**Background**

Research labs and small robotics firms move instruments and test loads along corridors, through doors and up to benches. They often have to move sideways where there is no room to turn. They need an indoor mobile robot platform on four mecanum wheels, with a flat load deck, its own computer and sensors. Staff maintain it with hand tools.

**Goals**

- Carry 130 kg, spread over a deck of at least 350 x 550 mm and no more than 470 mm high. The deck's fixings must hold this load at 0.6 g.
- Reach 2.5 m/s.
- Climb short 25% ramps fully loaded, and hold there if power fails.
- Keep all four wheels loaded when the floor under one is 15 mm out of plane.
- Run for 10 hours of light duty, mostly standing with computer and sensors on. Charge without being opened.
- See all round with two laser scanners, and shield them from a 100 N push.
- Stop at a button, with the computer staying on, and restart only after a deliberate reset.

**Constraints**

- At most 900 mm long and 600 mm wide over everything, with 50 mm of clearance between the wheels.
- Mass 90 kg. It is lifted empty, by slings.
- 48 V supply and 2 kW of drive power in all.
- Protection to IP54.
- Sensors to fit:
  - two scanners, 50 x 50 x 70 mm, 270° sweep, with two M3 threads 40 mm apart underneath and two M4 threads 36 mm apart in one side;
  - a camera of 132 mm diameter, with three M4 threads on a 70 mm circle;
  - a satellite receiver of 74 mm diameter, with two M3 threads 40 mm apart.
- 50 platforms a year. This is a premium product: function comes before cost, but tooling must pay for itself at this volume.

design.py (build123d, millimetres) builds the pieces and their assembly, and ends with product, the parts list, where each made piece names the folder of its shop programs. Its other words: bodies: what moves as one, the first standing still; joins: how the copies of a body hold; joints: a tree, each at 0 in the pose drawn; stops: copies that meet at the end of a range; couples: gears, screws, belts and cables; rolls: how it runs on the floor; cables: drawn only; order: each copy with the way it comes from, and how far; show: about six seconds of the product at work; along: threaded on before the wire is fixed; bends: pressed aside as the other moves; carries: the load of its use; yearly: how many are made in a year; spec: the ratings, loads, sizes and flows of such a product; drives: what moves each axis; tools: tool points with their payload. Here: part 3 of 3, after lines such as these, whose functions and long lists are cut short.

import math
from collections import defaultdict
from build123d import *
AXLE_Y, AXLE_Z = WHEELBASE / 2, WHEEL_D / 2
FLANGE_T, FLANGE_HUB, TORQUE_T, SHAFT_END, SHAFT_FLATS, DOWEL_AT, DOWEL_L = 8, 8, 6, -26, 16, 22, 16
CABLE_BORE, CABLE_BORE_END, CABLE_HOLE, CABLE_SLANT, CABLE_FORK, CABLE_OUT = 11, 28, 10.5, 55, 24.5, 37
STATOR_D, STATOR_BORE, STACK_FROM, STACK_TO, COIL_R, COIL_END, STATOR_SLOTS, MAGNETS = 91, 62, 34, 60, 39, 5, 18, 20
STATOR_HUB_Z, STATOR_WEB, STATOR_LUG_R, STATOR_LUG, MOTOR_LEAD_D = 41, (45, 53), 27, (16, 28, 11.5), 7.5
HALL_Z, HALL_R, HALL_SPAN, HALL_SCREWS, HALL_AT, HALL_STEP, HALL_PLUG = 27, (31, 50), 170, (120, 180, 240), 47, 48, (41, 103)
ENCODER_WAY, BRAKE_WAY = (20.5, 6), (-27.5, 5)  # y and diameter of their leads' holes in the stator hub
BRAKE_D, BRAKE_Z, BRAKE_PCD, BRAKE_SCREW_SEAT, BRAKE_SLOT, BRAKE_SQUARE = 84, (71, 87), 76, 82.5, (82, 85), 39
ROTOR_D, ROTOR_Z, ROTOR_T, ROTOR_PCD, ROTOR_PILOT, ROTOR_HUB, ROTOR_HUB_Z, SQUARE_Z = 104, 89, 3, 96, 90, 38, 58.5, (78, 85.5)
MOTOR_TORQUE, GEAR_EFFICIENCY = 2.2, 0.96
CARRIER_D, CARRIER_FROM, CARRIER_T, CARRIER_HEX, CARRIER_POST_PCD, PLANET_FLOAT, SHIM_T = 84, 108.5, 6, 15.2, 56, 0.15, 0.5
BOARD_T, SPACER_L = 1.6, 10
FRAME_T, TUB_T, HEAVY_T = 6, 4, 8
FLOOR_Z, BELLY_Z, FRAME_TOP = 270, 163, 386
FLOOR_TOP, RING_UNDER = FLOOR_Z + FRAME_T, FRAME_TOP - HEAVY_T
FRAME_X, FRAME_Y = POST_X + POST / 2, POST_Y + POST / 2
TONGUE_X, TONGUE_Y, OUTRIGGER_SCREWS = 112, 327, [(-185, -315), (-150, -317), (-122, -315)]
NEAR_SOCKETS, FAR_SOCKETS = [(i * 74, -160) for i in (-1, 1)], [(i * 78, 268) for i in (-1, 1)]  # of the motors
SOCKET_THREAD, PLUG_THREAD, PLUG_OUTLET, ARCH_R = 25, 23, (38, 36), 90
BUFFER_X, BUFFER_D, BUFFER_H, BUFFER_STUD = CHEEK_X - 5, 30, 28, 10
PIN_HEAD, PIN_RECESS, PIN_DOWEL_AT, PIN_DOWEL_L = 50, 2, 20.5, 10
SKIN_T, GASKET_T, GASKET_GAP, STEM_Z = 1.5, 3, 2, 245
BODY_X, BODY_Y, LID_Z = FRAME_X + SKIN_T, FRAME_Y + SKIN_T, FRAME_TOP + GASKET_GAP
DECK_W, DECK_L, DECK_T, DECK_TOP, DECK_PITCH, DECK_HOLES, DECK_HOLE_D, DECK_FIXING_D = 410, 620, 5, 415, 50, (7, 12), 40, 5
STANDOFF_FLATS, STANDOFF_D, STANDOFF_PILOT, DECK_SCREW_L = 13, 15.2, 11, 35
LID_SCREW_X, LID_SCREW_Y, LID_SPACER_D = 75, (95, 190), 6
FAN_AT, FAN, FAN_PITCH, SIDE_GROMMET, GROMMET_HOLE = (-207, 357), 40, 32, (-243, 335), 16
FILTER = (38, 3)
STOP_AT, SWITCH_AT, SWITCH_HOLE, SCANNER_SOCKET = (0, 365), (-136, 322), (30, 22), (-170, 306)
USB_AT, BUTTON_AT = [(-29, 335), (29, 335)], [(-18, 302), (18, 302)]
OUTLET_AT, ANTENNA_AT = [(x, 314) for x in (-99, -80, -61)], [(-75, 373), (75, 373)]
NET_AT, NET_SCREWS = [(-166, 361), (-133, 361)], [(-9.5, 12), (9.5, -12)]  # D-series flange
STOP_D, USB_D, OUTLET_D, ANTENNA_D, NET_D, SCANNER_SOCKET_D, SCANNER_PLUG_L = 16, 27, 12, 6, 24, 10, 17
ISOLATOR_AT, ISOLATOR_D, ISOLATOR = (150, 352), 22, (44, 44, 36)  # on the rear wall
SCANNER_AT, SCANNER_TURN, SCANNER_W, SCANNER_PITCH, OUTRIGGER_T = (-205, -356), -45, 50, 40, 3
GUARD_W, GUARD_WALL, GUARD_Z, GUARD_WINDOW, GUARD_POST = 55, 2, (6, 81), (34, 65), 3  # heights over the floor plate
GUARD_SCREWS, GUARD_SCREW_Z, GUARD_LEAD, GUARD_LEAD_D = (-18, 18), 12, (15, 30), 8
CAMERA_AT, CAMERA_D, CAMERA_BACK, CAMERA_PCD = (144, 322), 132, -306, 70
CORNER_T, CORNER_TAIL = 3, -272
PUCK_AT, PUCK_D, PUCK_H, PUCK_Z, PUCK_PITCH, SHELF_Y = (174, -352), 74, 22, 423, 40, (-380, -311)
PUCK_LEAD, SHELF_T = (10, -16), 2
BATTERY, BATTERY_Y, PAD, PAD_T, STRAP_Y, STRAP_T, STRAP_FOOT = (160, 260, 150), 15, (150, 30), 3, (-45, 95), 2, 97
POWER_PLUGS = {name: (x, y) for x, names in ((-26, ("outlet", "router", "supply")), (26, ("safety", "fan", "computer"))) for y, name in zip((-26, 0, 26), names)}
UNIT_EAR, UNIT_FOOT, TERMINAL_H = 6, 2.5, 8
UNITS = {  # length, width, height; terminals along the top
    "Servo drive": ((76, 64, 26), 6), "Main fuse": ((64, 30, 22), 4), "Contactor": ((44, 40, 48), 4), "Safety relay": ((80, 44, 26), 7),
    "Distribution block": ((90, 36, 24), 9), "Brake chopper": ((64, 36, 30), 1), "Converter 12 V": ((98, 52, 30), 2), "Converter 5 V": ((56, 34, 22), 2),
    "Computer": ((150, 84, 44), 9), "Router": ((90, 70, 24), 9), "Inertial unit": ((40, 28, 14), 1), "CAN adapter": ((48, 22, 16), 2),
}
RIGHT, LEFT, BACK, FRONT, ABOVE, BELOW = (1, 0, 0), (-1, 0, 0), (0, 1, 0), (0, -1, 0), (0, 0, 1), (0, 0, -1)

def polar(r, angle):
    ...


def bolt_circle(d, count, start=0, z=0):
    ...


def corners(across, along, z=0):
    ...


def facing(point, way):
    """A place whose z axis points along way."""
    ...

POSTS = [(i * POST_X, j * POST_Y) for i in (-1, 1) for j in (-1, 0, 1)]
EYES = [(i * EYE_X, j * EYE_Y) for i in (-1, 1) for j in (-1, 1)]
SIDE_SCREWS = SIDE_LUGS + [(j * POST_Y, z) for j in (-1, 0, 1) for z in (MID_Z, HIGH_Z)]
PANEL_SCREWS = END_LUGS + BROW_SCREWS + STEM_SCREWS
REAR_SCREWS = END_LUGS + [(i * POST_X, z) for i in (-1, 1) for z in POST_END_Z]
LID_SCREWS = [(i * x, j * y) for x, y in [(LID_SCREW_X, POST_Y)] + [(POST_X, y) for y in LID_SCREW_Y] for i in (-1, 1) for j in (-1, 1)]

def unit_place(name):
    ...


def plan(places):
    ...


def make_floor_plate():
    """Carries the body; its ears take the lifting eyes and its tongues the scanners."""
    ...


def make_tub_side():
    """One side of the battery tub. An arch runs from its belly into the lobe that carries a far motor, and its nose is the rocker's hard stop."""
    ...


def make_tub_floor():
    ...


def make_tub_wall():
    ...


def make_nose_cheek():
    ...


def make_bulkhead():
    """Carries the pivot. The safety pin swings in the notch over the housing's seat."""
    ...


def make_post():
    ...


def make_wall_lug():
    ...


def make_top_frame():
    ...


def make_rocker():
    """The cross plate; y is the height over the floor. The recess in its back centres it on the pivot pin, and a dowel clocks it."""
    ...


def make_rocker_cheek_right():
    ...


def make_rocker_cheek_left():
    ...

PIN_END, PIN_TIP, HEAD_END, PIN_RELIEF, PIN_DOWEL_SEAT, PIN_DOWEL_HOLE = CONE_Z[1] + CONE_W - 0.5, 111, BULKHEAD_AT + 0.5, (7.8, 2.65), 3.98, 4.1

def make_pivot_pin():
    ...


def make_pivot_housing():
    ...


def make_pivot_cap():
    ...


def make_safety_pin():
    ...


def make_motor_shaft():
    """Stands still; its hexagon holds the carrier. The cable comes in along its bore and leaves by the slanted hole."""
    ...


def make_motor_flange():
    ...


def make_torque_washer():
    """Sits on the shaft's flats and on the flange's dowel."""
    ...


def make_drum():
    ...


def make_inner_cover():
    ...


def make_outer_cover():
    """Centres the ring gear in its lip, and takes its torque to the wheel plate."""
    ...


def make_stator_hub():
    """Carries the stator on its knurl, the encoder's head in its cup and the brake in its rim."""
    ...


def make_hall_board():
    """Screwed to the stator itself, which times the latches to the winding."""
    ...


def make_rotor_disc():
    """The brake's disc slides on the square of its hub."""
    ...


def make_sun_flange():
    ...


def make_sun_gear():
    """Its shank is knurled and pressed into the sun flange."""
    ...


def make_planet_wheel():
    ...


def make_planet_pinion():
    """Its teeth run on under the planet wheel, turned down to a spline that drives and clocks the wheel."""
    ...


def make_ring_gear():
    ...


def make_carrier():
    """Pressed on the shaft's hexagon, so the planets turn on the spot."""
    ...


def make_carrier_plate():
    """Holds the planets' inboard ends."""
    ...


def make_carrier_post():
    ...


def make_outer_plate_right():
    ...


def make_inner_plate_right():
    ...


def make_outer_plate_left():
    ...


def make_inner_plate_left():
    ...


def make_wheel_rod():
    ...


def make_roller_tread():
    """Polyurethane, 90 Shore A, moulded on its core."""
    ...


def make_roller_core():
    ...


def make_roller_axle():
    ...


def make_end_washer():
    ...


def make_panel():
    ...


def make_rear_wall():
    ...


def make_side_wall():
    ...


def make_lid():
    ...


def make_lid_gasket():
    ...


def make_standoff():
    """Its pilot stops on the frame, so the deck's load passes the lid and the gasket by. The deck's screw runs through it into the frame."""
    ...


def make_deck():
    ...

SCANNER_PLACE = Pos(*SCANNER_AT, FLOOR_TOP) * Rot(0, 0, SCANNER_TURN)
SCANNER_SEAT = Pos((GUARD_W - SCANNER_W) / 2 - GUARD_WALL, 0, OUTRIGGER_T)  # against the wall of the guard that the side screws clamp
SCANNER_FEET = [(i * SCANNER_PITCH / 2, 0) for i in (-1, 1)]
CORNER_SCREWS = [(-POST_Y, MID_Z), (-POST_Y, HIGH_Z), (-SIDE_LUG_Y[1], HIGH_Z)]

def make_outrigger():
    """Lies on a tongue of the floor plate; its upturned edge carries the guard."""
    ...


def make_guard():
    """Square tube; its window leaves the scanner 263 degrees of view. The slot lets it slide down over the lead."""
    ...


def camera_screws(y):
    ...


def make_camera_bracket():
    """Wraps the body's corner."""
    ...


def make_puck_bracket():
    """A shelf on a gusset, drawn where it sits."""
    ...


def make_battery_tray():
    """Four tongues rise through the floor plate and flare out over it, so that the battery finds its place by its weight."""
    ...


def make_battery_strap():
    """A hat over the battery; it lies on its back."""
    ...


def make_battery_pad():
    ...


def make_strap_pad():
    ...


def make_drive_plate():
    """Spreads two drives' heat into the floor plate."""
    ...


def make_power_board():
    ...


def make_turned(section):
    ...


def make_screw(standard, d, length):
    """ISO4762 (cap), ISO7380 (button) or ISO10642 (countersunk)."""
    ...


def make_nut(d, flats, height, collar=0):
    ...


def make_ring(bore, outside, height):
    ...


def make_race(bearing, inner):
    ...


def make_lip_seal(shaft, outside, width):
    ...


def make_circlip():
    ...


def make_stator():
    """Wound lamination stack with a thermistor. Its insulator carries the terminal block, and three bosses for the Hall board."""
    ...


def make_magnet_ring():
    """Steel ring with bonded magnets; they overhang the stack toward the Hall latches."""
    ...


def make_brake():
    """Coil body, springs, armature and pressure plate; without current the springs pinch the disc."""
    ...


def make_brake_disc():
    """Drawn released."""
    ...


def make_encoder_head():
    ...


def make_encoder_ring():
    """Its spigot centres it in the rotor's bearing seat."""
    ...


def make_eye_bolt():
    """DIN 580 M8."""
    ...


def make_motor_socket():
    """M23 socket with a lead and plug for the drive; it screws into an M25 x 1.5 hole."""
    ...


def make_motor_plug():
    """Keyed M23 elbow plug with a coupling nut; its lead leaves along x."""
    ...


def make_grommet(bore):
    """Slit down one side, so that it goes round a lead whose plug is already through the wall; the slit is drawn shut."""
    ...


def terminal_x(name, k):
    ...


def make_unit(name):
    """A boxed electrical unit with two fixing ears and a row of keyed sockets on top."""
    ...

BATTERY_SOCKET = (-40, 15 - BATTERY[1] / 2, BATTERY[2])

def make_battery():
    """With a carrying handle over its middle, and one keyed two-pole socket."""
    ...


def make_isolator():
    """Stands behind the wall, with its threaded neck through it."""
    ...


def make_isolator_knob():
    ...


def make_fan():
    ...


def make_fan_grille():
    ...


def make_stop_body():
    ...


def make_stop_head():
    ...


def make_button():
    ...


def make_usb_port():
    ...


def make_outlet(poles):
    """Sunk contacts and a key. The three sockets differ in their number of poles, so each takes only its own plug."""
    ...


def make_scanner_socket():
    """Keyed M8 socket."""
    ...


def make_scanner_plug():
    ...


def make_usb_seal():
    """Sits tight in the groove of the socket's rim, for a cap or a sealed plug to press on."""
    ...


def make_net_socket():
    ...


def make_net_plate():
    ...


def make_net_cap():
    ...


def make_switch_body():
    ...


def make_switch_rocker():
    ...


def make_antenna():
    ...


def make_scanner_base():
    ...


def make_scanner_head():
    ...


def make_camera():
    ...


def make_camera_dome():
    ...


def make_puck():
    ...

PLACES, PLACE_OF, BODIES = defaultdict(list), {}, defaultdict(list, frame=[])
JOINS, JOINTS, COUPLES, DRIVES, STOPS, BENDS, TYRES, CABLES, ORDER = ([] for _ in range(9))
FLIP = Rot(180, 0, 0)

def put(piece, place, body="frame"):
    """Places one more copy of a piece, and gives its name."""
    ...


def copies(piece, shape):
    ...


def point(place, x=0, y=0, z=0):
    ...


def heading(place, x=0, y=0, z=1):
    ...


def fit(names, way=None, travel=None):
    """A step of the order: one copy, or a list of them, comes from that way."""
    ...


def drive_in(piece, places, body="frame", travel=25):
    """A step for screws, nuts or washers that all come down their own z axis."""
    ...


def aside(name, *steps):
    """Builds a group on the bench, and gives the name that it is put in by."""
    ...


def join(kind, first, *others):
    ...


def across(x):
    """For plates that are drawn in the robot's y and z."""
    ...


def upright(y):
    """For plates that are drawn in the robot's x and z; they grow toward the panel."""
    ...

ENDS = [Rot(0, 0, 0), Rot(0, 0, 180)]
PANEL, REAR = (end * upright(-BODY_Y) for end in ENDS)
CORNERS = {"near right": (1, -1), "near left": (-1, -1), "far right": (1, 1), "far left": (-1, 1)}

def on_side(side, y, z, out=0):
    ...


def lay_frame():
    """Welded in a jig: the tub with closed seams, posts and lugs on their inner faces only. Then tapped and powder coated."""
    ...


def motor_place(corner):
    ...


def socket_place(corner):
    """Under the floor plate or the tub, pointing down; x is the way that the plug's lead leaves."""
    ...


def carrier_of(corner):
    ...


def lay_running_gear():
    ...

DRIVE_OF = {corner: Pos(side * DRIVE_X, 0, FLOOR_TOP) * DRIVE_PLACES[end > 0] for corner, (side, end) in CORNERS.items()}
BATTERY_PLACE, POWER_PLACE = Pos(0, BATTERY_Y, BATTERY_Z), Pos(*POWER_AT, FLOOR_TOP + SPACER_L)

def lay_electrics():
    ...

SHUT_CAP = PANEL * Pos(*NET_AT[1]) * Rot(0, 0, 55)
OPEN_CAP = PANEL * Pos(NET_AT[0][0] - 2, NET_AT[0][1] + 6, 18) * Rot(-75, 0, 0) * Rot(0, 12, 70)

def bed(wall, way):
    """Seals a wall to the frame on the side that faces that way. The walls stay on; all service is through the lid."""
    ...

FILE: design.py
def lay_panel():
    def front(piece, places, out=0, travel=50):
        return drive_in(piece, [PANEL * Pos(x, z, out) for x, z in places], travel=travel)

    def behind(piece, places):
        return drive_in(piece, [PANEL * Pos(x, z, -SKIN_T) * FLIP for x, z in places], travel=45)

    panel, net_screws = bed(put("Panel", upright(-FRAME_Y)), FRONT), [(x + i, z + j) for x, z in NET_AT for i, j in NET_SCREWS]
    stop = [put(piece, PANEL * Pos(*STOP_AT)) for piece in ("Stop switch", "Stop head")]
    switch = [put(piece, PANEL * Pos(*SWITCH_AT)) for piece in ("Power switch", "Power switch rocker")]
    usb = [fit([put(piece, PANEL * Pos(*at)) for piece in ("USB port", "USB seal")], FRONT, 50) for at in USB_AT]
    join("snap", switch[0], panel)
    join("press", "Net cap-1", "Net socket-2")
    for step in usb:
        join("press", *step["put"])
    fitted = aside(
        "panel", fit(panel), fit(stop, FRONT, 50), fit(switch, FRONT, 40), front("Reset button", BUTTON_AT[:1]), front("Start button", BUTTON_AT[1:]),
        behind("Panel nut M16", [STOP_AT, *BUTTON_AT]), *usb, behind("Panel nut M27", USB_AT),
        *[front(piece, [at]) for piece, at in zip(("Charge socket", "Outlet", "Outlet 5 V"), OUTLET_AT)], behind("Panel nut M12", OUTLET_AT),
        front("Net socket", NET_AT), fit([put("Net plate", PANEL * Pos(x, z, -SKIN_T - 3)) for x, z in NET_AT], BACK, 45), front("Dome screw M3x8", net_screws, 2), drive_in("Net cap", [SHUT_CAP]),
        front("Antenna", ANTENNA_AT), behind("Panel nut M6", ANTENNA_AT), front("Scanner socket", [SCANNER_SOCKET]), behind("Panel nut M10", [SCANNER_SOCKET]),
    )
    ORDER.extend([fit(fitted, FRONT, 80), front("Dome screw M4x8", PANEL_SCREWS, travel=20)])
    ORDER.append(fit(put("Net cap", OPEN_CAP), FRONT, 30))


def lay_walls():
    socket, isolator = REAR * Pos(*SCANNER_SOCKET), REAR * Pos(*ISOLATOR_AT)
    wall = aside(
        "rear wall", fit(bed(put("Rear wall", ENDS[1] * upright(-FRAME_Y)), BACK)), drive_in("Scanner socket", [socket]), drive_in("Panel nut M10", [socket * Pos(0, 0, -SKIN_T) * FLIP]),
        fit([put(piece, isolator) for piece in ("Isolator", "Isolator knob")], FRONT, 30), drive_in("Panel nut M22", [isolator]),
    )
    ORDER.extend([fit(wall, BACK, 50), drive_in("Dome screw M4x8", [REAR * Pos(x, z) for x, z in REAR_SCREWS])])
    for side, name in ((1, "right wall"), (-1, "left wall")):
        vent, fan = on_side(side, *FAN_AT), 10 * (side > 0)
        steps = [fit(bed(put("Side wall", across(FRAME_X if side > 0 else -BODY_X)), (side, 0, 0))), drive_in("Filter mat", [vent]), drive_in("Fan grille", [vent])]
        steps += [drive_in("Fan", [vent * Pos(0, 0, -SKIN_T) * FLIP])] if fan else []
        steps += [
            drive_in("Black screw M3x20" if fan else "Black screw M3x8", [vent * p for p in corners(FAN_PITCH, FAN_PITCH, 2.5)]),
            drive_in("Nut M3", [vent * p * FLIP for p in corners(FAN_PITCH, FAN_PITCH, -SKIN_T - fan)]),
        ]
        steps += [] if fan else [drive_in("Blind grommet", [on_side(side, *SIDE_GROMMET)], travel=10)]
        ORDER.extend([
            fit(aside(name, *steps), (side, 0, 0), 70),
            drive_in("Dome screw M4x8", [on_side(side, y, z) for y, z in SIDE_SCREWS if side < 0 or (y, z) not in CORNER_SCREWS]),
        ])


def lay_deck():
    ORDER.extend([
        drive_in("Lid gasket", [Pos(0, 0, FRAME_TOP)]), drive_in("Lid spacer", [Pos(x, y, FRAME_TOP) for x, y in LID_SCREWS]),
        drive_in("Lid", [Pos(0, 0, LID_Z)]), drive_in("Dome screw M3x10", [Pos(x, y, LID_Z + SKIN_T) for x, y in LID_SCREWS]),
        drive_in("Stand-off", [Pos(x, y, FRAME_TOP) * Rot(0, 0, 30) for x, y in POSTS]), drive_in("Deck", [Pos(0, 0, DECK_TOP - DECK_T)]),
        drive_in("Deck screw", [Pos(x, y, DECK_TOP) for x, y in POSTS], travel=DECK_SCREW_L + 5),  # grade 10.9, at 10 N m
    ])


def lay_eyes():
    ORDER.extend([
        drive_in("Eye bolt", [Pos(x, y, FLOOR_TOP) for x, y in EYES]),
        drive_in("Nut M8", [Pos(x, y, FLOOR_Z) * FLIP for x, y in EYES], travel=12),
    ])


CAMERA_PLACE, PUCK_PLACE = upright(CAMERA_BACK) * Pos(*CAMERA_AT), Pos(*PUCK_AT, PUCK_Z)


def lay_sensors():
    """They go on while the lid is off. The scanners plug in outside; the plugs of camera and puck pass through the wall, and a slit grommet closes the hole."""
    for end, name in zip(ENDS, ("near scanner", "far scanner")):
        seat = end * SCANNER_PLACE
        edge = [seat * facing((GUARD_W / 2 + OUTRIGGER_T, y, GUARD_SCREW_Z), RIGHT) for y in GUARD_SCREWS]
        scanner = aside(
            name, fit(put("Outrigger", seat)), fit([put(piece, seat * SCANNER_SEAT) for piece in ("Scanner", "Scanner head")], ABOVE, 30),
            drive_in("Dome screw M3x8", [seat * SCANNER_SEAT * Pos(x, y, -OUTRIGGER_T) * FLIP for x, y in SCANNER_FEET]), drive_in("Guard", [seat], travel=90),
            drive_in("Wide washer M4", edge), drive_in("Dome screw M4x12", [p * Pos(0, 0, 1) for p in edge]),
        )
        ORDER.extend([fit(scanner, heading(end, 0, -1, 0), 60), drive_in("Cap screw M5x10", [end * Pos(x, y, FLOOR_TOP + OUTRIGGER_T) for x, y in OUTRIGGER_SCREWS])])
        ORDER.append(drive_in("Scanner plug", [end * PANEL * Pos(*SCANNER_SOCKET)], travel=8))
    camera = aside(
        "camera", fit(put("Camera bracket", Pos())), fit([put(piece, CAMERA_PLACE) for piece in ("Camera", "Camera dome")], FRONT, 30),
        drive_in("Cap screw M4x12", camera_screws(-BODY_Y - 4.5)),
    )
    puck = aside(
        "puck", fit(put("Puck bracket", Pos())), drive_in("Puck", [PUCK_PLACE]),
        drive_in("Dome screw M3x8", [PUCK_PLACE * Pos(i * PUCK_PITCH / 2, 0, -SHELF_T) * FLIP for i in (-1, 1)]),
    )
    low, high, tail = CORNER_SCREWS
    ORDER.extend([
        {"put": [camera], "path": [[0, -5, 0], [130, 0, 0]]}, drive_in("Dome screw M4x12", [on_side(1, *low, CORNER_T)]), fit(puck, RIGHT, 100),
        drive_in("Dome screw M4x12", [on_side(1, *high, CORNER_T + SHELF_T)]), drive_in("Black screw M4x12", [on_side(1, *tail, CORNER_T + SHELF_T)]),
        drive_in("Grommet", [PANEL * Pos(*CAMERA_AT, -SKIN_T) * FLIP], travel=10), drive_in("Small grommet", [on_side(1, *SIDE_GROMMET)], travel=10),
    ])


lay_frame()
lay_electrics()
lay_panel()
lay_walls()
lay_eyes()
lay_running_gear()
lay_sensors()
lay_deck()

# ---------------------------------------------------------------- harness

BEND_RATIO, LANE_HALF = 3.4, 135
RED, DARK, GREY, BLUE, VIOLET, YELLOW = "#c0281e rubber", "black rubber", "#b9c0c6 rubber", "#2a62b8 rubber", "#6a3fa0 rubber", "#e6c81e rubber"


def cable(d, finish, corners, moving=0, body="frame"):
    """A lead that runs straight from corner to corner, with round bends. Its first few corners may ride on another body."""
    corners, r = [Vector(c) for c in corners], BEND_RATIO * d
    ways = [(b - a).normalized() for a, b in zip(corners, corners[1:])]
    marks = [(0, corners[0], ways[0])]
    for k, (at, come, go) in enumerate(zip(corners[1:], ways, ways[1:]), 1):
        half = math.radians(come.get_angle(go)) / 2
        reach, bulge = r * math.tan(half), r / math.cos(half) - r
        marks += [(k, at - come * reach, come), (k, at + (go - come).normalized() * bulge, (come + go).normalized()), (k, at + go * reach, go)] if half > 0.01 else [(k, at, go)]
    marks.append((len(ways), corners[-1], ways[-1]))
    CABLES.append({"d": d, "finish": finish, "through": [[body if k < moving else "frame", [round(v, 2) for v in at], [round(v, 4) for v in way]] for k, at, way in marks]})


def tail(d, level, way, *corners):
    """The corners of one end of a lead, from its terminal up to the level at which it crosses the body."""
    last = Vector(corners[-1])
    if way == ABOVE:
        return [*corners, (last.X, last.Y, level)]
    foot = last + Vector(way) * 3.6 * d
    head = foot + Vector(way) * 6 * d
    return [*corners, foot] + [(head.X, head.Y, level)] * (level != last.Z)


def wire(d, finish, start, end, level, *via):
    cable(d, finish, [*tail(d, level, *start), *[(x, y, level) for x, y in via], *tail(d, level, *end)[::-1]])


def terminal(name, k, place=None):
    return ABOVE, point(place or unit_place(name), terminal_x(name, k), 0, UNITS[name][0][2] + TERMINAL_H)


def drive(corner, k):
    return terminal("Servo drive", k, DRIVE_OF[corner])


def pole(sign):
    return ABOVE, point(BATTERY_PLACE * Pos(BATTERY_SOCKET), 8 * sign, 0, TERMINAL_H)


def isolator(sign):
    return FRONT, point(REAR * Pos(*ISOLATOR_AT), 11 * sign, 0, -SKIN_T - ISOLATOR[2])


def plug(name):
    return ABOVE, point(POWER_PLACE, *POWER_PLUGS[name], BOARD_T)


def fitting(at, depth, x=0, z=0):
    return BACK, point(PANEL, at[0] + x, at[1] + z, -depth)


def lane(x):
    """Past the battery, which lifts out with the harness in place."""
    return (x, BATTERY_Y - LANE_HALF), (x, BATTERY_Y + LANE_HALF)


def scanner_socket(end):
    return heading(end, 0, 1, 0), point(end * PANEL, *SCANNER_SOCKET, -12)


def scanner_lead(end):
    back = SCANNER_PLACE * Pos(GUARD_LEAD[0], SCANNER_W / 2, GUARD_LEAD[1])
    reach = (SCANNER_SOCKET[0] - back.position.X) / math.sin(math.radians(-SCANNER_TURN))
    return [point(end * back), point(end * back, y=reach), point(end * PANEL, *SCANNER_SOCKET, SCANNER_PLUG_L)]


def puck_lead():
    """Down through the shelf, between camera and gusset, and round the corner to the side wall's grommet."""
    x, y, _ = start = point(PUCK_PLACE, *PUCK_LEAD)
    return LEFT, start, (x, y, 408), (198, -356, 393), (214, -312, 346), (219, *SIDE_GROMMET), (FRAME_X - 2, *SIDE_GROMMET)


def motor_socket(corner):
    """The far sockets' leads rise through the tub and lean out past the computer."""
    side, end = CORNERS[corner]
    x, y, z = start = point(socket_place(corner), z=-8)
    return (ABOVE, start) if end < 0 else (ABOVE, start, (x, y, z + 20), (side * 89, 259, FLOOR_Z - 20))

def motor_lead(corner):
    """From the stator down the shaft's bore, and in a loop to its plug; on the rocker the loop is slack."""
    base, (side, end), socket = motor_place(corner), CORNERS[corner], socket_place(corner)
    inside = [point(base, STATOR_LUG_R, 0, CABLE_OUT), point(base, -1.5, 0, CABLE_OUT), point(base, 0, 0, SHAFT_END)]
    x, y, z = outlet = point(socket, PLUG_OUTLET[0], 0, PLUG_OUTLET[1])
    if end > 0:
        return [*inside, (side * 12, AXLE_Y, AXLE_Z), (side * 12, y, z), outlet]
    return [*inside, (side * 62, -AXLE_Y, AXLE_Z), (side * 66, -262, 165), (x, -250, z), outlet]


# Rails: 48 V from the battery's plug by 60 A fuse and contactor to the block (10 mm2), and by a 20 A fuse to each drive (2 x 2.5 mm2; 12 A, 24 A peak);
#   the return goes through the isolator on the rear wall, which makes the whole robot dead. The chopper on the block burns what braking puts over 57 V.
#   48 V by a 5 A breaker and the power switch to both converters (3.3 A); 48 V by another 5 A breaker to the four-pole socket, for the charger;
#   12 V 8 A from its converter to the power board, which feeds computer, router, two-pole outlet, fan and safety relay; 5 V 5 A to the three-pole outlet.
#   Breakers and the board's fuses reset themselves. Battery, fuse, isolator, contactor and block are joined by single cores, and so are the feeds of
#   switch and charge socket; every other lead holds its own return.
# Motors: one lead each to an M23 plug, and on from its socket to the servo drive: three 1.5 mm2 phases, and ten thin cores for Hall latches, encoder
#   (5 V from the drive; 4096 counts a rotor turn, 0.02 mm of travel), thermistor and brake. The drives hang on one CAN line.
# Brakes: one on each rotor, 4 N m or 40 at the wheel, released by its drive's brake output (24 V 0.4 A); they close whenever torque is off or the supply fails.
# Stop: both contacts of the stop switch go to the safety relay, which watches them for shorts. It drops the drives' two-channel torque-off line, and with it
#   the brakes, opens the contactor and tells the computer. It resets only as the reset button is let go, and only if the contactor's mirror contact has closed.
# Sensors: scanners and camera take data and power from the router; inertial unit and puck from the computer's USB.
# The leads are drawn one by one; along each lane they are tied into a loom
HARNESS = [
    (6, RED, pole(1), terminal("Main fuse", 3), 366),
    (6, RED, terminal("Main fuse", 0), terminal("Contactor", 0), 354),
    (6, RED, terminal("Contactor", 3), terminal("Distribution block", 0), 363),
    (6, DARK, pole(-1), isolator(-1), 369, (-105, -95)),
    (6, DARK, isolator(1), terminal("Distribution block", 1), 366, (-155, -120)),
    (6, RED, terminal("Distribution block", 4), drive("near left", 4), 354, lane(-95)[0]),
    (6, RED, terminal("Distribution block", 5), drive("far left", 4), 366, lane(-110)[0]),
    (6, RED, terminal("Distribution block", 8), drive("far right", 4), 369),
    (6, RED, terminal("Distribution block", 7), drive("near right", 4), 354),
    (6, RED, terminal("Distribution block", 6), terminal("Brake chopper", 0), 339),
    (MOTOR_LEAD_D, DARK, motor_socket("near right"), drive("near right", 5), 348),
    (MOTOR_LEAD_D, DARK, motor_socket("near left"), drive("near left", 5), 354),
    (MOTOR_LEAD_D, DARK, motor_socket("far right"), drive("far right", 5), 366),
    (MOTOR_LEAD_D, DARK, motor_socket("far left"), drive("far left", 5), 360),
    (3, RED, terminal("Main fuse", 1), fitting(SWITCH_AT, 24, 10, 6), 342),
    (3, DARK, terminal("Distribution block", 2), fitting(SWITCH_AT, 24, 2, 6), 327, (-60, -270)),
    (4, RED, fitting(SWITCH_AT, 24, -10, 6), terminal("Converter 12 V", 0), 345, (-90, -35)),
    (3, RED, fitting(SWITCH_AT, 24, -6, -6), terminal("Converter 5 V", 1), 354, (70, -210)),
    (3, RED, terminal("Main fuse", 2), fitting(OUTLET_AT[0], 16, -2), 348),
    (3, DARK, terminal("Distribution block", 3), fitting(OUTLET_AT[0], 16, 2), 324, (0, -265)),
    (3, RED, terminal("Converter 5 V", 0), fitting(OUTLET_AT[2], 16), 321),
    (5, RED, terminal("Converter 12 V", 1), plug("supply"), 345),
    (4, RED, plug("computer"), terminal("Computer", 0), 375, *lane(-130)),
    (3, RED, plug("router"), terminal("Router", 5), 354, lane(-130)[1]),
    (3, RED, plug("outlet"), fitting(OUTLET_AT[1], 16), 318),
    (2.5, RED, plug("fan"), (LEFT, (FRAME_X - 10, *FAN_AT)), 369),
    (3, RED, plug("safety"), terminal("Safety relay", 2), 339),
    (4, YELLOW, terminal("Safety relay", 0), fitting(STOP_AT, 35), 330),
    (3, YELLOW, terminal("Safety relay", 1), fitting(BUTTON_AT[0], 28), 324),
    (3, YELLOW, terminal("Safety relay", 3), terminal("Contactor", 2), 345),
    (3, YELLOW, terminal("Safety relay", 4), terminal("Contactor", 1), 363),
    (3, YELLOW, terminal("Safety relay", 5), terminal("Computer", 1), 339, *lane(-155)),
    (4, YELLOW, terminal("Safety relay", 6), drive("near left", 3), 339),
    (4, YELLOW, drive("near left", 2), drive("far left", 2), 375),
    (4, YELLOW, drive("far left", 3), drive("far right", 3), 339, lane(-90)[1], lane(105)[1]),
    (4, YELLOW, drive("far right", 2), drive("near right", 2), 360),
    (3, GREY, terminal("Computer", 3), fitting(BUTTON_AT[1], 28), 351, *lane(-165)[::-1]),
    (4, DARK, terminal("Computer", 4), fitting(USB_AT[0], 24), 375, *lane(-100)[::-1]),
    (4, DARK, terminal("Computer", 6), fitting(USB_AT[1], 24), 342, *lane(160)[::-1]),
    (3, DARK, terminal("Computer", 5), terminal("Inertial unit", 0), 339),
    (4, DARK, terminal("Computer", 7), puck_lead(), 366, (120, 90)),
    (3, DARK, terminal("Computer", 2), terminal("CAN adapter", 1), 339),
    (4, VIOLET, terminal("CAN adapter", 0), drive("far left", 1), 333, (-185, 125)),
    (4, VIOLET, drive("far left", 0), drive("near left", 0), 336),
    (4, VIOLET, drive("near left", 1), drive("near right", 1), 351, lane(-85)[1], lane(100)[1]),
    (4, VIOLET, drive("near right", 0), drive("far right", 0), 330),
    (4, BLUE, terminal("Computer", 8), terminal("Router", 8), 351),
    (4, BLUE, terminal("Router", 6), fitting(NET_AT[0], 26), 333, lane(-90)[1]),
    (4, BLUE, terminal("Router", 7), fitting(NET_AT[1], 26), 360, lane(-120)[1]),
    (5, BLUE, terminal("Router", 1), (BACK, point(CAMERA_PLACE), point(PANEL, *CAMERA_AT, -2 * SKIN_T)), 333, *lane(85)[::-1]),
    (5, DARK, terminal("Router", 4), scanner_socket(ENDS[0]), 327, *lane(-155)[::-1]),
    (5, DARK, terminal("Router", 0), scanner_socket(ENDS[1]), 339),
    (2.5, DARK, terminal("Router", 3), fitting(ANTENNA_AT[0], 12), 360, lane(-105)[1]),
    (2.5, DARK, terminal("Router", 2), fitting(ANTENNA_AT[1], 12), 375, (140, 70)),
]


def lay_cables():
    for lead in HARNESS:
        wire(*lead)
    for end in ENDS:
        cable(5, DARK, scanner_lead(end))
    run = HALL_Z - BOARD_T - 1.3  # the Hall lead leaves a side-entry plug flat along the board
    hall = [(*polar(HALL_PLUG[0], HALL_PLUG[1] - 5), run), (*polar(43, 75), run), (*polar(43, 40), run), (COIL_R, 8, run)]
    encoder = [(0, ENCODER_WAY[0], STATOR_WEB[1]), (0, ENCODER_WAY[0], CABLE_OUT), (STATOR_LUG_R, 11, CABLE_OUT)]
    brake = [(0, BRAKE_WAY[0], BRAKE_Z[0]), (0, BRAKE_WAY[0], CABLE_OUT - 3), (STATOR_LUG_R, -10, CABLE_OUT - 3)]
    for corner in CORNERS:
        base, fixed = motor_place(corner), carrier_of(corner)
        cable(MOTOR_LEAD_D, DARK, motor_lead(corner), 4, fixed)
        for d, way in ((2.5, hall), (2, encoder), (2, brake)):
            cable(d, GREY, [point(base, *p) for p in way], len(way), fixed)
    x, z = NET_AT[0][0] + NET_SCREWS[1][0], NET_AT[0][1] + NET_SCREWS[1][1]
    for cap, loop in ((OPEN_CAP, [(1, 0, 10), (4, -17, 14), (-6, -14, 22)]), (SHUT_CAP, [(1, 0, 10), (14, -12, 12), (32, -12, 10)])):  # both tethers hang on one screw
        cable(1.5, GREY, [point(PANEL, x, z, 3.6), *[point(PANEL, x + i, z + j, out) for i, j, out in loop], point(cap, 0, -15, 4)])


lay_cables()

# ---------------------------------------------------------------- the product


def made(material, finish, **more):
    return {"material": material, "finish": finish, **more}


def bought(name, finish, grams=None, threads=(), **more):
    return {"bought": name, "finish": finish, **({"grams": grams} if grams else {}), **({"threads": list(threads)} if threads else {}), **more}


def thread(male, d, pitch, z0, z1, x=0, y=0):
    return {"male": male, "d": d, "pitch": pitch, "from": [x, y, z0], "to": [x, y, z1]}


STEEL, STAINLESS, ALUMINIUM, GEAR_STEEL, BLACK = "mild steel S235", "stainless steel 304", "aluminium 6061-T6", "case-hardening steel 16MnCr5", "#1d1d1f paint"
STRONG_STEEL, TOUGH_STEEL = "structural steel S355", "alloy steel 42CrMo4"
MADE = {
    **{name: made(STEEL, BLACK) for name in ("Floor plate", "Tub floor", "Tub wall", "Nose cheek", "Bulkhead", "Post", "Wall lug", "Top frame")},
    **{name: made(STRONG_STEEL, BLACK) for name in ("Tub side", "Rocker", "Rocker cheek right", "Rocker cheek left")},
    "Pivot pin": made(TOUGH_STEEL, "blackened steel", threads=[thread(True, 10, 1.5, PIN_TIP, PIN_END + PIN_RELIEF[1])]),
    "Pivot housing": made("steel C45", "blackened steel"),
    **{name: made("free-cutting steel 11SMnPb30", "blackened steel") for name in ("Pivot cap", "Safety pin")},
    "Motor shaft": made(TOUGH_STEEL, "blackened steel", threads=[thread(True, 20, 1.5, SHAFT_END, -FLANGE_HUB)]),
    "Motor flange": made("aluminium 7075-T6", BLACK),
    "Torque washer": made(TOUGH_STEEL, "zinc steel"),
    **{name: made(ALUMINIUM, "aluminium") for name in ("Drum", "Inner cover", "Outer cover", "Stator hub", "Rotor disc", "Wheel rod", "Roller core", "End washer")},
    "Sun flange": made("steel C45", "steel"),
    **{name: made(GEAR_STEEL, "steel") for name in ("Sun gear", "Planet pinion")},
    **{name: made(TOUGH_STEEL, "steel") for name in ("Planet wheel", "Ring gear", "Carrier")},
    "Carrier plate": made("aluminium 7075-T6", "aluminium"),
    "Carrier post": made("free-cutting steel 11SMnPb30", "steel"),
    **{name: made("FR4", "green plastic") for name in ("Hall board", "Power board")},
    **{f"{plate} plate {hand}": made(STAINLESS, "stainless steel") for plate in ("Outer", "Inner") for hand in ("right", "left")},
    "Roller tread": made("TPU", "#55595f rubber"),
    "Roller axle": made("free-cutting steel 11SMnPb30", "blackened steel"),
    **{name: made(STAINLESS, "polished stainless steel") for name in ("Panel", "Rear wall", "Side wall", "Lid", "Puck bracket", "Outrigger")},
    **{name: made("foam", "black rubber") for name in ("Lid gasket", "Strap pad")},
    "Stand-off": made("stainless steel 303", "stainless steel"),
    "Deck": made(STRONG_STEEL, "#787b81 paint"),
    "Guard": made("aluminium 6063-T6", "aluminium"),
    "Camera bracket": made("PA12", "#2a2a2d plastic"),
    **{name: made("galvanised steel DX51D", "zinc steel") for name in ("Battery tray", "Battery strap")},
    "Battery pad": made("rubber EPDM", "black rubber"),
    "Drive plate": made("aluminium 5052-H32", "aluminium"),
}
MADE["Floor plate"]["threads"] = [thread(False, SOCKET_THREAD, 1.5, 0, FRAME_T, x, y) for x, y in NEAR_SOCKETS]
MADE["Tub floor"]["threads"] = [thread(False, SOCKET_THREAD, 1.5, 0, TUB_T, x, y) for x, y in FAR_SOCKETS]
# Every screw without a lock nut is set with medium threadlocker; no join says so
SCREW_KINDS = {"Cap": "ISO4762", "Black": "ISO4762", "Dome": "ISO7380", "Countersunk": "ISO10642"}
STANDARD = {
    **{name: bought(f"{SCREW_KINDS[name.split()[0]]} {name.split()[2]}", "blackened steel" if "Black" in name else "zinc steel") for name in PLACES if " screw M" in name},
    **{f"{name} bearing {ring} ring": {"bought": f"BEARING {size}"} for name, size in (("Roller", 608), ("Planet", 688)) for ring in ("inner", "outer")},
    "Deck screw": bought(f"ISO7380 M6x{DECK_SCREW_L}", "blackened steel"), "Lock nut M4": {"bought": "ISO10511 M4"}, "Nut M3": {"bought": "ISO4032 M3"}, "Nut M8": {"bought": "ISO4032 M8"},
    "Shaft nut": {"bought": "ISO4035 M20x1.5"}, "Dowel": {"bought": f"ISO2338 5x{DOWEL_L}"},
    "Cap screw M6x20": bought("ISO4762 M6x20 12.9 zinc flake", "zinc flake steel"), "Lock nut M10": {"bought": "ISO7040 M10"}, "Pivot dowel": {"bought": f"ISO2338 4x{PIN_DOWEL_L}"},
}
SCANNER, CAMERA = "laser scanner 270 deg 10 m, 12 V 4 W", "fisheye network camera, 4.5 W"
STOP, SWITCH = "emergency stop switch 16 mm, 2 NC, 24 V 3 A", "waterproof rocker switch IP65 two-pole 48 V DC 16 A"
MOTOR = f"frameless outer-rotor brushless motor 104x60 with thermistor, 48 V 500 W, {MOTOR_TORQUE} N m"
BRAKE, ENCODER = "spring-applied hollow-shaft brake 4 N m, 24 V, held open with 2.5 W", "magnetic ring encoder 4096 counts, 5 V"
USB, MAIN_SWITCH, MAIN_BEARING = "sealed USB panel socket 27 mm", "sealed battery isolator switch 60 V DC 100 A", "ball bearing 6906-2RS C4"
OUTER_BEARING, ROTOR_BEARING = "ball bearing 6002-2RS C4", "ball bearing 6804-2RS C3"
SCANNER_SIDE = [
    {"male": False, "d": 4, "pitch": 0.7, "from": [SCANNER_W / 2, y, GUARD_SCREW_Z - OUTRIGGER_T], "to": [SCANNER_W / 2 - 7, y, GUARD_SCREW_Z - OUTRIGGER_T]} for y in GUARD_SCREWS
]
BOUGHT = {
    "Pivot bearing inner ring": bought("taper roller bearing 32005", "steel", 45), "Pivot bearing outer ring": bought("taper roller bearing 32005", "steel", 70),
    "Main bearing inner ring": bought(MAIN_BEARING, "steel", 15), "Main bearing outer ring": bought(MAIN_BEARING, "steel", 30),
    "Outer bearing inner ring": bought(OUTER_BEARING, "steel", 9), "Outer bearing outer ring": bought(OUTER_BEARING, "steel", 21),
    "Rotor bearing inner ring": bought(ROTOR_BEARING, "steel", 6), "Rotor bearing outer ring": bought(ROTOR_BEARING, "steel", 12),
    "Pivot seal": bought("radial shaft seal 35x47x7", "black rubber", 8, material="rubber NBR"),
    "Shaft seal": bought("radial shaft seal 30x40x5", "black rubber", 5, material="rubber NBR"),
    "Pivot plug": bought("end cover seal 47x7", "black rubber", 12, material="rubber NBR"),
    "Buffer": bought("polyurethane buffer 30x28 M8x10, 70 Shore A", "black rubber", 36, [thread(True, 8, 1.25, 0, BUFFER_STUD)], material="TPU"),
    "Stator": bought(MOTOR, "copper", 850, [thread(False, 3, 0.5, HALL_Z, STACK_FROM, *polar(COIL_R, a)) for a in HALL_SCREWS]),
    "Magnet ring": bought(MOTOR, "steel", 680, [thread(False, 3, 0.5, ROTOR_Z, ROTOR_Z - 5, x, y) for x, y in plan(bolt_circle(ROTOR_PCD, 4, 45))]),
    "Brake": bought(BRAKE, "zinc steel", 400), "Brake disc": bought(BRAKE, "#4a4038 plastic", 20),
    "Encoder head": bought(ENCODER, "green plastic", 3), "Encoder ring": bought(ENCODER, "steel", 10),
    "Motor socket": bought("M23 panel socket, 13 poles, 28 A, IP67, with lead", "nickel", 70, [thread(True, SOCKET_THREAD, 1.5, 0, -8), thread(True, PLUG_THREAD, 1, 4, 15)]),
    "Motor plug": bought("M23 elbow plug, 13 poles, 28 A, IP67", "nickel", 90, [thread(False, PLUG_THREAD, 1, 6, 15)]),
    "Shim": bought("shim ring 15x20x0.5", "steel", 0.5),
    "Cable seal": bought("single cable seal for an 11 mm bore", "black rubber", 0.7, material="rubber NBR"),
    "Circlip": bought("circlip DIN 471 20x1.2", "blackened steel", 1.3, material="spring steel", flexible=True),
    "Board spacer": bought(f"spacer 6x3.2x{SPACER_L}", "white plastic", 0.2, material="PA6"),
    "Lid spacer": bought("spacer 6x3.2x2", "aluminium", 0.1),
    "Filter mat": bought("filter mat for a 40 mm vent, IP54", "black rubber", 0.2, material="foam"),
    "Wide washer M4": bought("washer ISO 7093 M4", "zinc steel", 0.8),
    "Small washer M6": bought("washer ISO 7092 M6", "zinc steel", 0.8),
    "Eye bolt": bought("eye bolt DIN 580 M8", "zinc steel", 55, [thread(True, 8, 1.25, 0, -13)]),
    "Grommet": bought("slit strain-relief grommet 16x5", "black rubber", 1.5, material="rubber EPDM"),
    "Small grommet": bought("slit strain-relief grommet 16x4", "black rubber", 1.5, material="rubber EPDM"), "Blind grommet": bought("blind grommet 16", "black rubber", 1.5, material="rubber EPDM"),
    "Battery": bought("LiFePO4 battery 48 V 15 Ah with BMS protection and thermistor, 100 A peak, with handle and plug", "#2a62b8 plastic", 8000),
    "Isolator": bought(MAIN_SWITCH, "black plastic", 110, [thread(True, ISOLATOR_D, 1, -SKIN_T, 6)]), "Isolator knob": bought(MAIN_SWITCH, "#d01c20 plastic", 5),
    "Servo drive": bought("brushless servo drive 48 V, 12 A continuous, 24 A peak, CAN, encoder input, brake output, safe torque off", "#30343a paint", 260),
    "Main fuse": bought("fuse holder with a 60 A main fuse and two self-resetting 5 A breakers, 58 V", "black plastic", 90),
    "Contactor": bought("DC contactor 48 V 100 A with precharge and mirror contact, coil 12 V 4 W", "#d9d4c4 plastic", 220),
    "Safety relay": bought("two-channel safety relay with monitored reset, PL e, 12 V 2 W", "#e6c81e plastic", 150),
    "Distribution block": bought("two-pole distribution block 100 A with four 20 A blade fuses, 58 V", "grey plastic", 150),
    "Brake chopper": bought("shunt regulator with resistor, 57 V, 40 A for 2 s", "aluminium", 180),
    "Converter 12 V": bought("DC-DC converter 48 V to 12 V 100 W", "aluminium", 260), "Converter 5 V": bought("DC-DC converter 48 V to 5 V 25 W, short-circuit proof", "aluminium", 80),
    "Computer": bought("fanless embedded computer 12 V 25 W", "#3a3d42 paint", 950),
    "Router": bought("WiFi router 12 V 6 W with powered ports", "#d8d8d8 plastic", 180),
    "Inertial unit": bought("inertial measuring unit, USB 5 V", "#c86a1e plastic", 25), "CAN adapter": bought("USB to CAN adapter 5 V", "#5a5f66 plastic", 30),
    "Fan": bought("fan 40x40x10 12 V 1 W", "black plastic", 15), "Fan grille": bought("fan grille 40x40", "black plastic", 5),
    "Stop switch": bought(STOP, "#e6c81e plastic", 20, [thread(True, STOP_D, 1, 0, -10)]), "Stop head": bought(STOP, "#e0262c plastic", 10),
    "Power switch": bought(SWITCH, "black plastic", 14), "Power switch rocker": bought(SWITCH, "#d01c20 plastic", 2),
    "Reset button": bought("push button 16 mm green, 24 V 3 A", "#12665c plastic", 10, [thread(True, STOP_D, 1, 0, -10)]),
    "Start button": bought("push button 16 mm blue, 24 V 3 A", "#1f4fa8 plastic", 10, [thread(True, STOP_D, 1, 0, -10)]),
    "USB port": bought(USB, "black plastic", 22, [thread(True, USB_D, 1.5, 0, -12)]), "USB seal": bought(USB, "#a8482c rubber", 0.2, material="silicone"),
    **{name: bought(f"keyed {poles}-pole power socket 12 mm, touch-proof, IP65 unmated, 60 V 5 A", "chrome", 9, [thread(True, OUTLET_D, 1, 0, -10)])
       for name, poles in (("Charge socket", "four"), ("Outlet", "two"), ("Outlet 5 V", "three"))},
    "Scanner socket": bought("M8 panel socket, 8 poles, IP67, with lead", "nickel", 8, [thread(True, SCANNER_SOCKET_D, 0.75, 0, -10), thread(True, 8, 1, 1.5, 7)]),
    "Scanner plug": bought("moulded M8 plug, 8 poles, IP67", "black plastic", 4, [thread(False, 8, 1, 2, 7)]),
    "Net socket": bought("RJ45 panel socket, D flange", "#a9b0b6 plastic", 18), "Net cap": bought("sealing cap for RJ45 socket", "#b9c0c6 plastic", 3, material="TPE"),
    "Net plate": bought("fixing plate for D flange, 2 x M3", "zinc steel", 7, [thread(False, 3, 0.5, 0, 3, x, y) for x, y in NET_SCREWS]),
    "Antenna": bought("hinged WiFi antenna 5 dBi, panel mount", "#1c1c22 plastic", 25, [thread(True, ANTENNA_D, 0.75, 0, -10)]),
    **{f"Panel nut M{d}": bought(f"panel nut M{d}x{pitch}", "steel", grams, [thread(False, d, pitch, 0, 3)])
       for d, pitch, grams in ((STOP_D, 1, 2.5), (USB_D, 1.5, 7), (OUTLET_D, 1, 1.3), (ANTENNA_D, 0.75, 0.6), (SCANNER_SOCKET_D, 0.75, 1.2), (ISOLATOR_D, 1, 5))},
    "Scanner": bought(SCANNER, "#b9bcc0 paint", 95, [thread(False, 3, 0.5, 0, 7, x, y) for x, y in SCANNER_FEET] + SCANNER_SIDE), "Scanner head": bought(SCANNER, "#0d0c0e plastic", 35),
    "Camera": bought(CAMERA, "#e6e8ea plastic", 230, [thread(False, 4, 0.7, 0, 9, x, y) for x, y in plan(bolt_circle(CAMERA_PCD, 3, 90))]), "Camera dome": bought(CAMERA, "#2c2c32 plastic", 15),
    "Puck": bought("satellite receiver puck, USB 5 V", "white plastic", 90, [thread(False, 3, 0.5, 0, 7, i * PUCK_PITCH / 2) for i in (-1, 1)]),
}

if __name__ == "__main__":
    assembly = Compound(children=[
        *copies("Floor plate", make_floor_plate()),  # Floor plate
        *copies("Tub side", make_tub_side()),  # Tub side
        *copies("Tub wall", make_tub_wall()),  # Tub wall
        *copies("Tub floor", make_tub_floor()),  # Tub floor
        *copies("Nose cheek", make_nose_cheek()),  # Nose cheek
        *copies("Bulkhead", make_bulkhead()),  # Bulkhead
        *copies("Post", make_post()),  # Post
        *copies("Top frame", make_top_frame()),  # Top frame
        *copies("Wall lug", make_wall_lug()),  # Wall lug
        *copies("Battery strap", make_battery_strap()),  # Battery strap
        *copies("Strap pad", make_strap_pad()),  # Strap pad
        *copies("Battery pad", make_battery_pad()),  # Battery pad
        *copies("Drive plate", make_drive_plate()),  # Drive plate
        *copies("Power board", make_power_board()),  # Power board
        *copies("Battery tray", make_battery_tray()),  # Battery tray
        *copies("Panel", make_panel()),  # Panel
        *copies("Rear wall", make_rear_wall()),  # Rear wall
        *copies("Side wall", make_side_wall()),  # Side wall
        *copies("Pivot housing", make_pivot_housing()),  # Pivot housing
        *copies("Pivot pin", make_pivot_pin()),  # Pivot pin
        *copies("Pivot cap", make_pivot_cap()),  # Pivot cap
        *copies("Rocker", make_rocker()),  # Rocker
        *copies("Rocker cheek right", make_rocker_cheek_right()),  # Rocker cheek right
        *copies("Rocker cheek left", make_rocker_cheek_left()),  # Rocker cheek left
        *copies("Safety pin", make_safety_pin()),  # Safety pin
        *copies("Motor shaft", make_motor_shaft()),  # Motor shaft
        *copies("Stator hub", make_stator_hub()),  # Stator hub
        *copies("Hall board", make_hall_board()),  # Hall board
        *copies("Rotor disc", make_rotor_disc()),  # Rotor disc
        *copies("Sun flange", make_sun_flange()),  # Sun flange
        *copies("Sun gear", make_sun_gear()),  # Sun gear
        *copies("Carrier", make_carrier()),  # Carrier
        *copies("Carrier plate", make_carrier_plate()),  # Carrier plate
        *copies("Carrier post", make_carrier_post()),  # Carrier post
        *copies("Ring gear", make_ring_gear()),  # Ring gear
        *copies("Planet pinion", make_planet_pinion()),  # Planet pinion
        *copies("Planet wheel", make_planet_wheel()),  # Planet wheel
        *copies("Inner cover", make_inner_cover()),  # Inner cover
        *copies("Outer cover", make_outer_cover()),  # Outer cover
        *copies("Motor flange", make_motor_flange()),  # Motor flange
        *copies("Drum", make_drum()),  # Drum
        *copies("Torque washer", make_torque_washer()),  # Torque washer
        *copies("Inner plate right", make_inner_plate_right()),  # Inner plate right
        *copies("Wheel rod", make_wheel_rod()),  # Wheel rod
        *copies("Outer plate right", make_outer_plate_right()),  # Outer plate right
        *copies("Roller core", make_roller_core()),  # Roller core
        *copies("Roller tread", make_roller_tread()),  # Roller tread
        *copies("Roller axle", make_roller_axle()),  # Roller axle
        *copies("End washer", make_end_washer()),  # End washer
        *copies("Inner plate left", make_inner_plate_left()),  # Inner plate left
        *copies("Outer plate left", make_outer_plate_left()),  # Outer plate left
        *copies("Lid gasket", make_lid_gasket()),  # Lid gasket
        *copies("Lid", make_lid()),  # Lid
        *copies("Stand-off", make_standoff()),  # Stand-off
        *copies("Deck", make_deck()),  # Deck
        *copies("Outrigger", make_outrigger()),  # Outrigger
        *copies("Guard", make_guard()),  # Guard
        *copies("Camera bracket", make_camera_bracket()),  # Camera bracket
        *copies("Puck bracket", make_puck_bracket()),  # Puck bracket
        *copies("Servo drive", make_unit("Servo drive")),  # Servo drive
        *copies("Main fuse", make_unit("Main fuse")),  # Main fuse
        *copies("Contactor", make_unit("Contactor")),  # Contactor
        *copies("Safety relay", make_unit("Safety relay")),  # Safety relay
        *copies("Brake chopper", make_unit("Brake chopper")),  # Brake chopper
        *copies("Distribution block", make_unit("Distribution block")),  # Distribution block
        *copies("Converter 12 V", make_unit("Converter 12 V")),  # Converter 12 V
        *copies("Converter 5 V", make_unit("Converter 5 V")),  # Converter 5 V
        *copies("Computer", make_unit("Computer")),  # Computer
        *copies("Router", make_unit("Router")),  # Router
        *copies("Inertial unit", make_unit("Inertial unit")),  # Inertial unit
        *copies("CAN adapter", make_unit("CAN adapter")),  # CAN adapter
        *copies("Board spacer", make_ring(3.2, 6, SPACER_L)),  # Board spacer
        *copies("Battery", make_battery()),  # Battery
        *copies("Isolator", make_isolator()),  # Isolator
        *copies("Isolator knob", make_isolator_knob()),  # Isolator knob
        *copies("Panel nut M22", make_nut(ISOLATOR_D, 27, 3)),  # Panel nut M22
        *copies("Motor socket", make_motor_socket()),  # Motor socket
        *copies("Motor plug", make_motor_plug()),  # Motor plug
        *copies("Stop switch", make_stop_body()),  # Stop switch
        *copies("Stop head", make_stop_head()),  # Stop head
        *copies("Power switch", make_switch_body()),  # Power switch
        *copies("Power switch rocker", make_switch_rocker()),  # Power switch rocker
        *copies("Reset button", make_button()),  # Reset button
        *copies("Start button", make_button()),  # Start button
        *copies("Panel nut M16", make_nut(STOP_D, 19, 3)),  # Panel nut M16
        *copies("USB port", make_usb_port()),  # USB port
        *copies("USB seal", make_usb_seal()),  # USB seal
        *copies("Panel nut M27", make_nut(USB_D, 32, 3)),  # Panel nut M27
        *copies("Outlet", make_outlet(2)),  # Outlet
        *copies("Outlet 5 V", make_outlet(3)),  # Outlet 5 V
        *copies("Charge socket", make_outlet(4)),  # Charge socket
        *copies("Panel nut M12", make_nut(OUTLET_D, 14, 3)),  # Panel nut M12
        *copies("Net socket", make_net_socket()),  # Net socket
        *copies("Net plate", make_net_plate()),  # Net plate
        *copies("Net cap", make_net_cap()),  # Net cap
        *copies("Antenna", make_antenna()),  # Antenna
        *copies("Panel nut M6", make_nut(ANTENNA_D, 8, 3)),  # Panel nut M6
        *copies("Scanner socket", make_scanner_socket()),  # Scanner socket
        *copies("Scanner plug", make_scanner_plug()),  # Scanner plug
        *copies("Panel nut M10", make_nut(SCANNER_SOCKET_D, 13, 3)),  # Panel nut M10
        *copies("Grommet", make_grommet(5)),  # Grommet
        *copies("Filter mat", make_turned([(0, 0), (FILTER[0], 0), FILTER, (0, FILTER[1])])),  # Filter mat
        *copies("Fan grille", make_fan_grille()),  # Fan grille
        *copies("Fan", make_fan()),  # Fan
        *copies("Small grommet", make_grommet(4)),  # Small grommet
        *copies("Blind grommet", make_grommet(0)),  # Blind grommet
        *copies("Eye bolt", make_eye_bolt()),  # Eye bolt
        *copies("Pivot bearing inner ring", make_race("32005", inner=True)),  # Pivot bearing inner ring
        *copies("Pivot bearing outer ring", make_race("32005", inner=False)),  # Pivot bearing outer ring
        *copies("Pivot seal", make_lip_seal(35, 47, 7)),  # Pivot seal
        *copies("Pivot plug", make_turned([(0, 7), (0, 5), (43, 5), (43, 0), (47, 0, 0.5), (47, 7, 0.3)])),  # Pivot plug
        *copies("Stator", make_stator()),  # Stator
        *copies("Magnet ring", make_magnet_ring()),  # Magnet ring
        *copies("Brake", make_brake()),  # Brake
        *copies("Brake disc", make_brake_disc()),  # Brake disc
        *copies("Encoder head", make_encoder_head()),  # Encoder head
        *copies("Encoder ring", make_encoder_ring()),  # Encoder ring
        *copies("Circlip", make_circlip()),  # Circlip
        *copies("Shaft seal", make_lip_seal(30, 40, 5)),  # Shaft seal
        *copies("Cable seal", make_turned([(MOTOR_LEAD_D, 0), (CABLE_BORE + 0.8, 0), (CABLE_BORE + 0.8, 8, 0.8), (MOTOR_LEAD_D, 8)])),  # Cable seal
        *copies("Shim", make_ring(15, 20, SHIM_T)),  # Shim
        *copies("Buffer", make_turned([(0, -BUFFER_H), (BUFFER_D, -BUFFER_H, 1), (BUFFER_D, 0), (8, 0), (8, BUFFER_STUD), (0, BUFFER_STUD)])),  # Buffer
        *copies("Lid spacer", make_ring(3.2, LID_SPACER_D, GASKET_GAP)),  # Lid spacer
        *copies("Scanner", make_scanner_base()),  # Scanner
        *copies("Scanner head", make_scanner_head()),  # Scanner head
        *copies("Wide washer M4", make_ring(4.3, 12, 1)),  # Wide washer M4
        *copies("Camera", make_camera()),  # Camera
        *copies("Camera dome", make_camera_dome()),  # Camera dome
        *copies("Puck", make_puck()),  # Puck
        *copies("Black screw M3x20", make_screw("ISO4762", 3, 20)),  # Black screw M3x20
        *copies("Black screw M3x8", make_screw("ISO4762", 3, 8)),  # Black screw M3x8
        *copies("Black screw M4x12", make_screw("ISO4762", 4, 12)),  # Black screw M4x12
        *copies("Black screw M5x16", make_screw("ISO4762", 5, 16)),  # Black screw M5x16
        *copies("Cap screw M3x16", make_screw("ISO4762", 3, 16)),  # Cap screw M3x16
        *copies("Cap screw M4x12", make_screw("ISO4762", 4, 12)),  # Cap screw M4x12
        *copies("Cap screw M4x16", make_screw("ISO4762", 4, 16)),  # Cap screw M4x16
        *copies("Cap screw M4x25", make_screw("ISO4762", 4, 25)),  # Cap screw M4x25
        *copies("Cap screw M5x10", make_screw("ISO4762", 5, 10)),  # Cap screw M5x10
        *copies("Cap screw M6x20", make_screw("ISO4762", 6, 20)),  # Cap screw M6x20
        *copies("Countersunk screw M3x10", make_screw("ISO10642", 3, 10)),  # Countersunk screw M3x10
        *copies("Deck screw", make_screw("ISO7380", 6, DECK_SCREW_L)),  # Deck screw
        *copies("Dome screw M3x10", make_screw("ISO7380", 3, 10)),  # Dome screw M3x10
        *copies("Dome screw M3x12", make_screw("ISO7380", 3, 12)),  # Dome screw M3x12
        *copies("Dome screw M3x8", make_screw("ISO7380", 3, 8)),  # Dome screw M3x8
        *copies("Dome screw M4x12", make_screw("ISO7380", 4, 12)),  # Dome screw M4x12
        *copies("Dome screw M4x6", make_screw("ISO7380", 4, 6)),  # Dome screw M4x6
        *copies("Dome screw M4x8", make_screw("ISO7380", 4, 8)),  # Dome screw M4x8
        *copies("Dome screw M5x8", make_screw("ISO7380", 5, 8)),  # Dome screw M5x8
        *copies("Dome screw M6x16", make_screw("ISO7380", 6, 16)),  # Dome screw M6x16
        *copies("Dowel", make_turned([(0, 0), (5, 0, 0.5), (5, DOWEL_L, 0.5), (0, DOWEL_L)])),  # Dowel
        *copies("Pivot dowel", make_turned([(0, 0), (4, 0, 0.4), (4, PIN_DOWEL_L, 0.4), (0, PIN_DOWEL_L)])),  # Pivot dowel
        *copies("Lock nut M4", make_nut(4, 7, 3.2, 5)),  # Lock nut M4
        *copies("Lock nut M10", make_nut(10, 16, 8.4, 11.4)),  # Lock nut M10
        *copies("Main bearing inner ring", make_race("6906", inner=True)),  # Main bearing inner ring
        *copies("Main bearing outer ring", make_race("6906", inner=False)),  # Main bearing outer ring
        *copies("Nut M3", make_nut(3, 5.5, 2.4)),  # Nut M3
        *copies("Nut M8", make_nut(8, 13, 6.8)),  # Nut M8
        *copies("Outer bearing inner ring", make_race("6002", inner=True)),  # Outer bearing inner ring
        *copies("Outer bearing outer ring", make_race("6002", inner=False)),  # Outer bearing outer ring
        *copies("Planet bearing inner ring", make_race("688", inner=True)),  # Planet bearing inner ring
        *copies("Planet bearing outer ring", make_race("688", inner=False)),  # Planet bearing outer ring
        *copies("Roller bearing inner ring", make_race("608", inner=True)),  # Roller bearing inner ring
        *copies("Roller bearing outer ring", make_race("608", inner=False)),  # Roller bearing outer ring
        *copies("Rotor bearing inner ring", make_race("6804", inner=True)),  # Rotor bearing inner ring
        *copies("Rotor bearing outer ring", make_race("6804", inner=False)),  # Rotor bearing outer ring
        *copies("Shaft nut", make_nut(20, 30, 10)),  # Shaft nut
        *copies("Small washer M6", make_ring(6.4, 11, 1.6)),  # Small washer M6
    ])

LOADS = [{"on": "Deck-1", "newtons": 770, "way": [0, 1, 0]}, *({"joint": row["joint"], "newton_metres": row["peak"]} for row in DRIVES)]  # the payload at 0.6 g; peak torque

product = {
    "name": "Mecanum wheel mobile robot platform",
    "yearly": 50,
    "pieces": {**{name: {"folder": name.lower().replace(" ", "_").replace("-", ""), **piece} for name, piece in MADE.items()}, **STANDARD, **BOUGHT},
    "bodies": dict(BODIES),
    "joins": JOINS,
    "joints": JOINTS,
    "stops": STOPS,
    "bends": BENDS,
    "couples": COUPLES,
    "drives": DRIVES,
    "tools": [{"on": "Deck-1", "at": [0, 0, DECK_TOP], "payload_kg": 130}],
    "rolls": {"along": [0, 1, 0], "wheels": TYRES},  # it also travels sideways and spins, with its wheels turning against each other
    "cables": CABLES,
    "order": ORDER,
    "carries": [{"on": ["Deck-1"], "newtons": 1300}],
    "show": [{"move": {"roll": -800}, "seconds": 2}, {"move": {"roll": 400}, "seconds": 2.6}, {"move": {"roll": 0}, "seconds": 1.4}],
    "spec": {"grams": 90000, "volts": 48, "watts": 2000, "ip": 54, "run_hours": 10, "loads": LOADS},
}
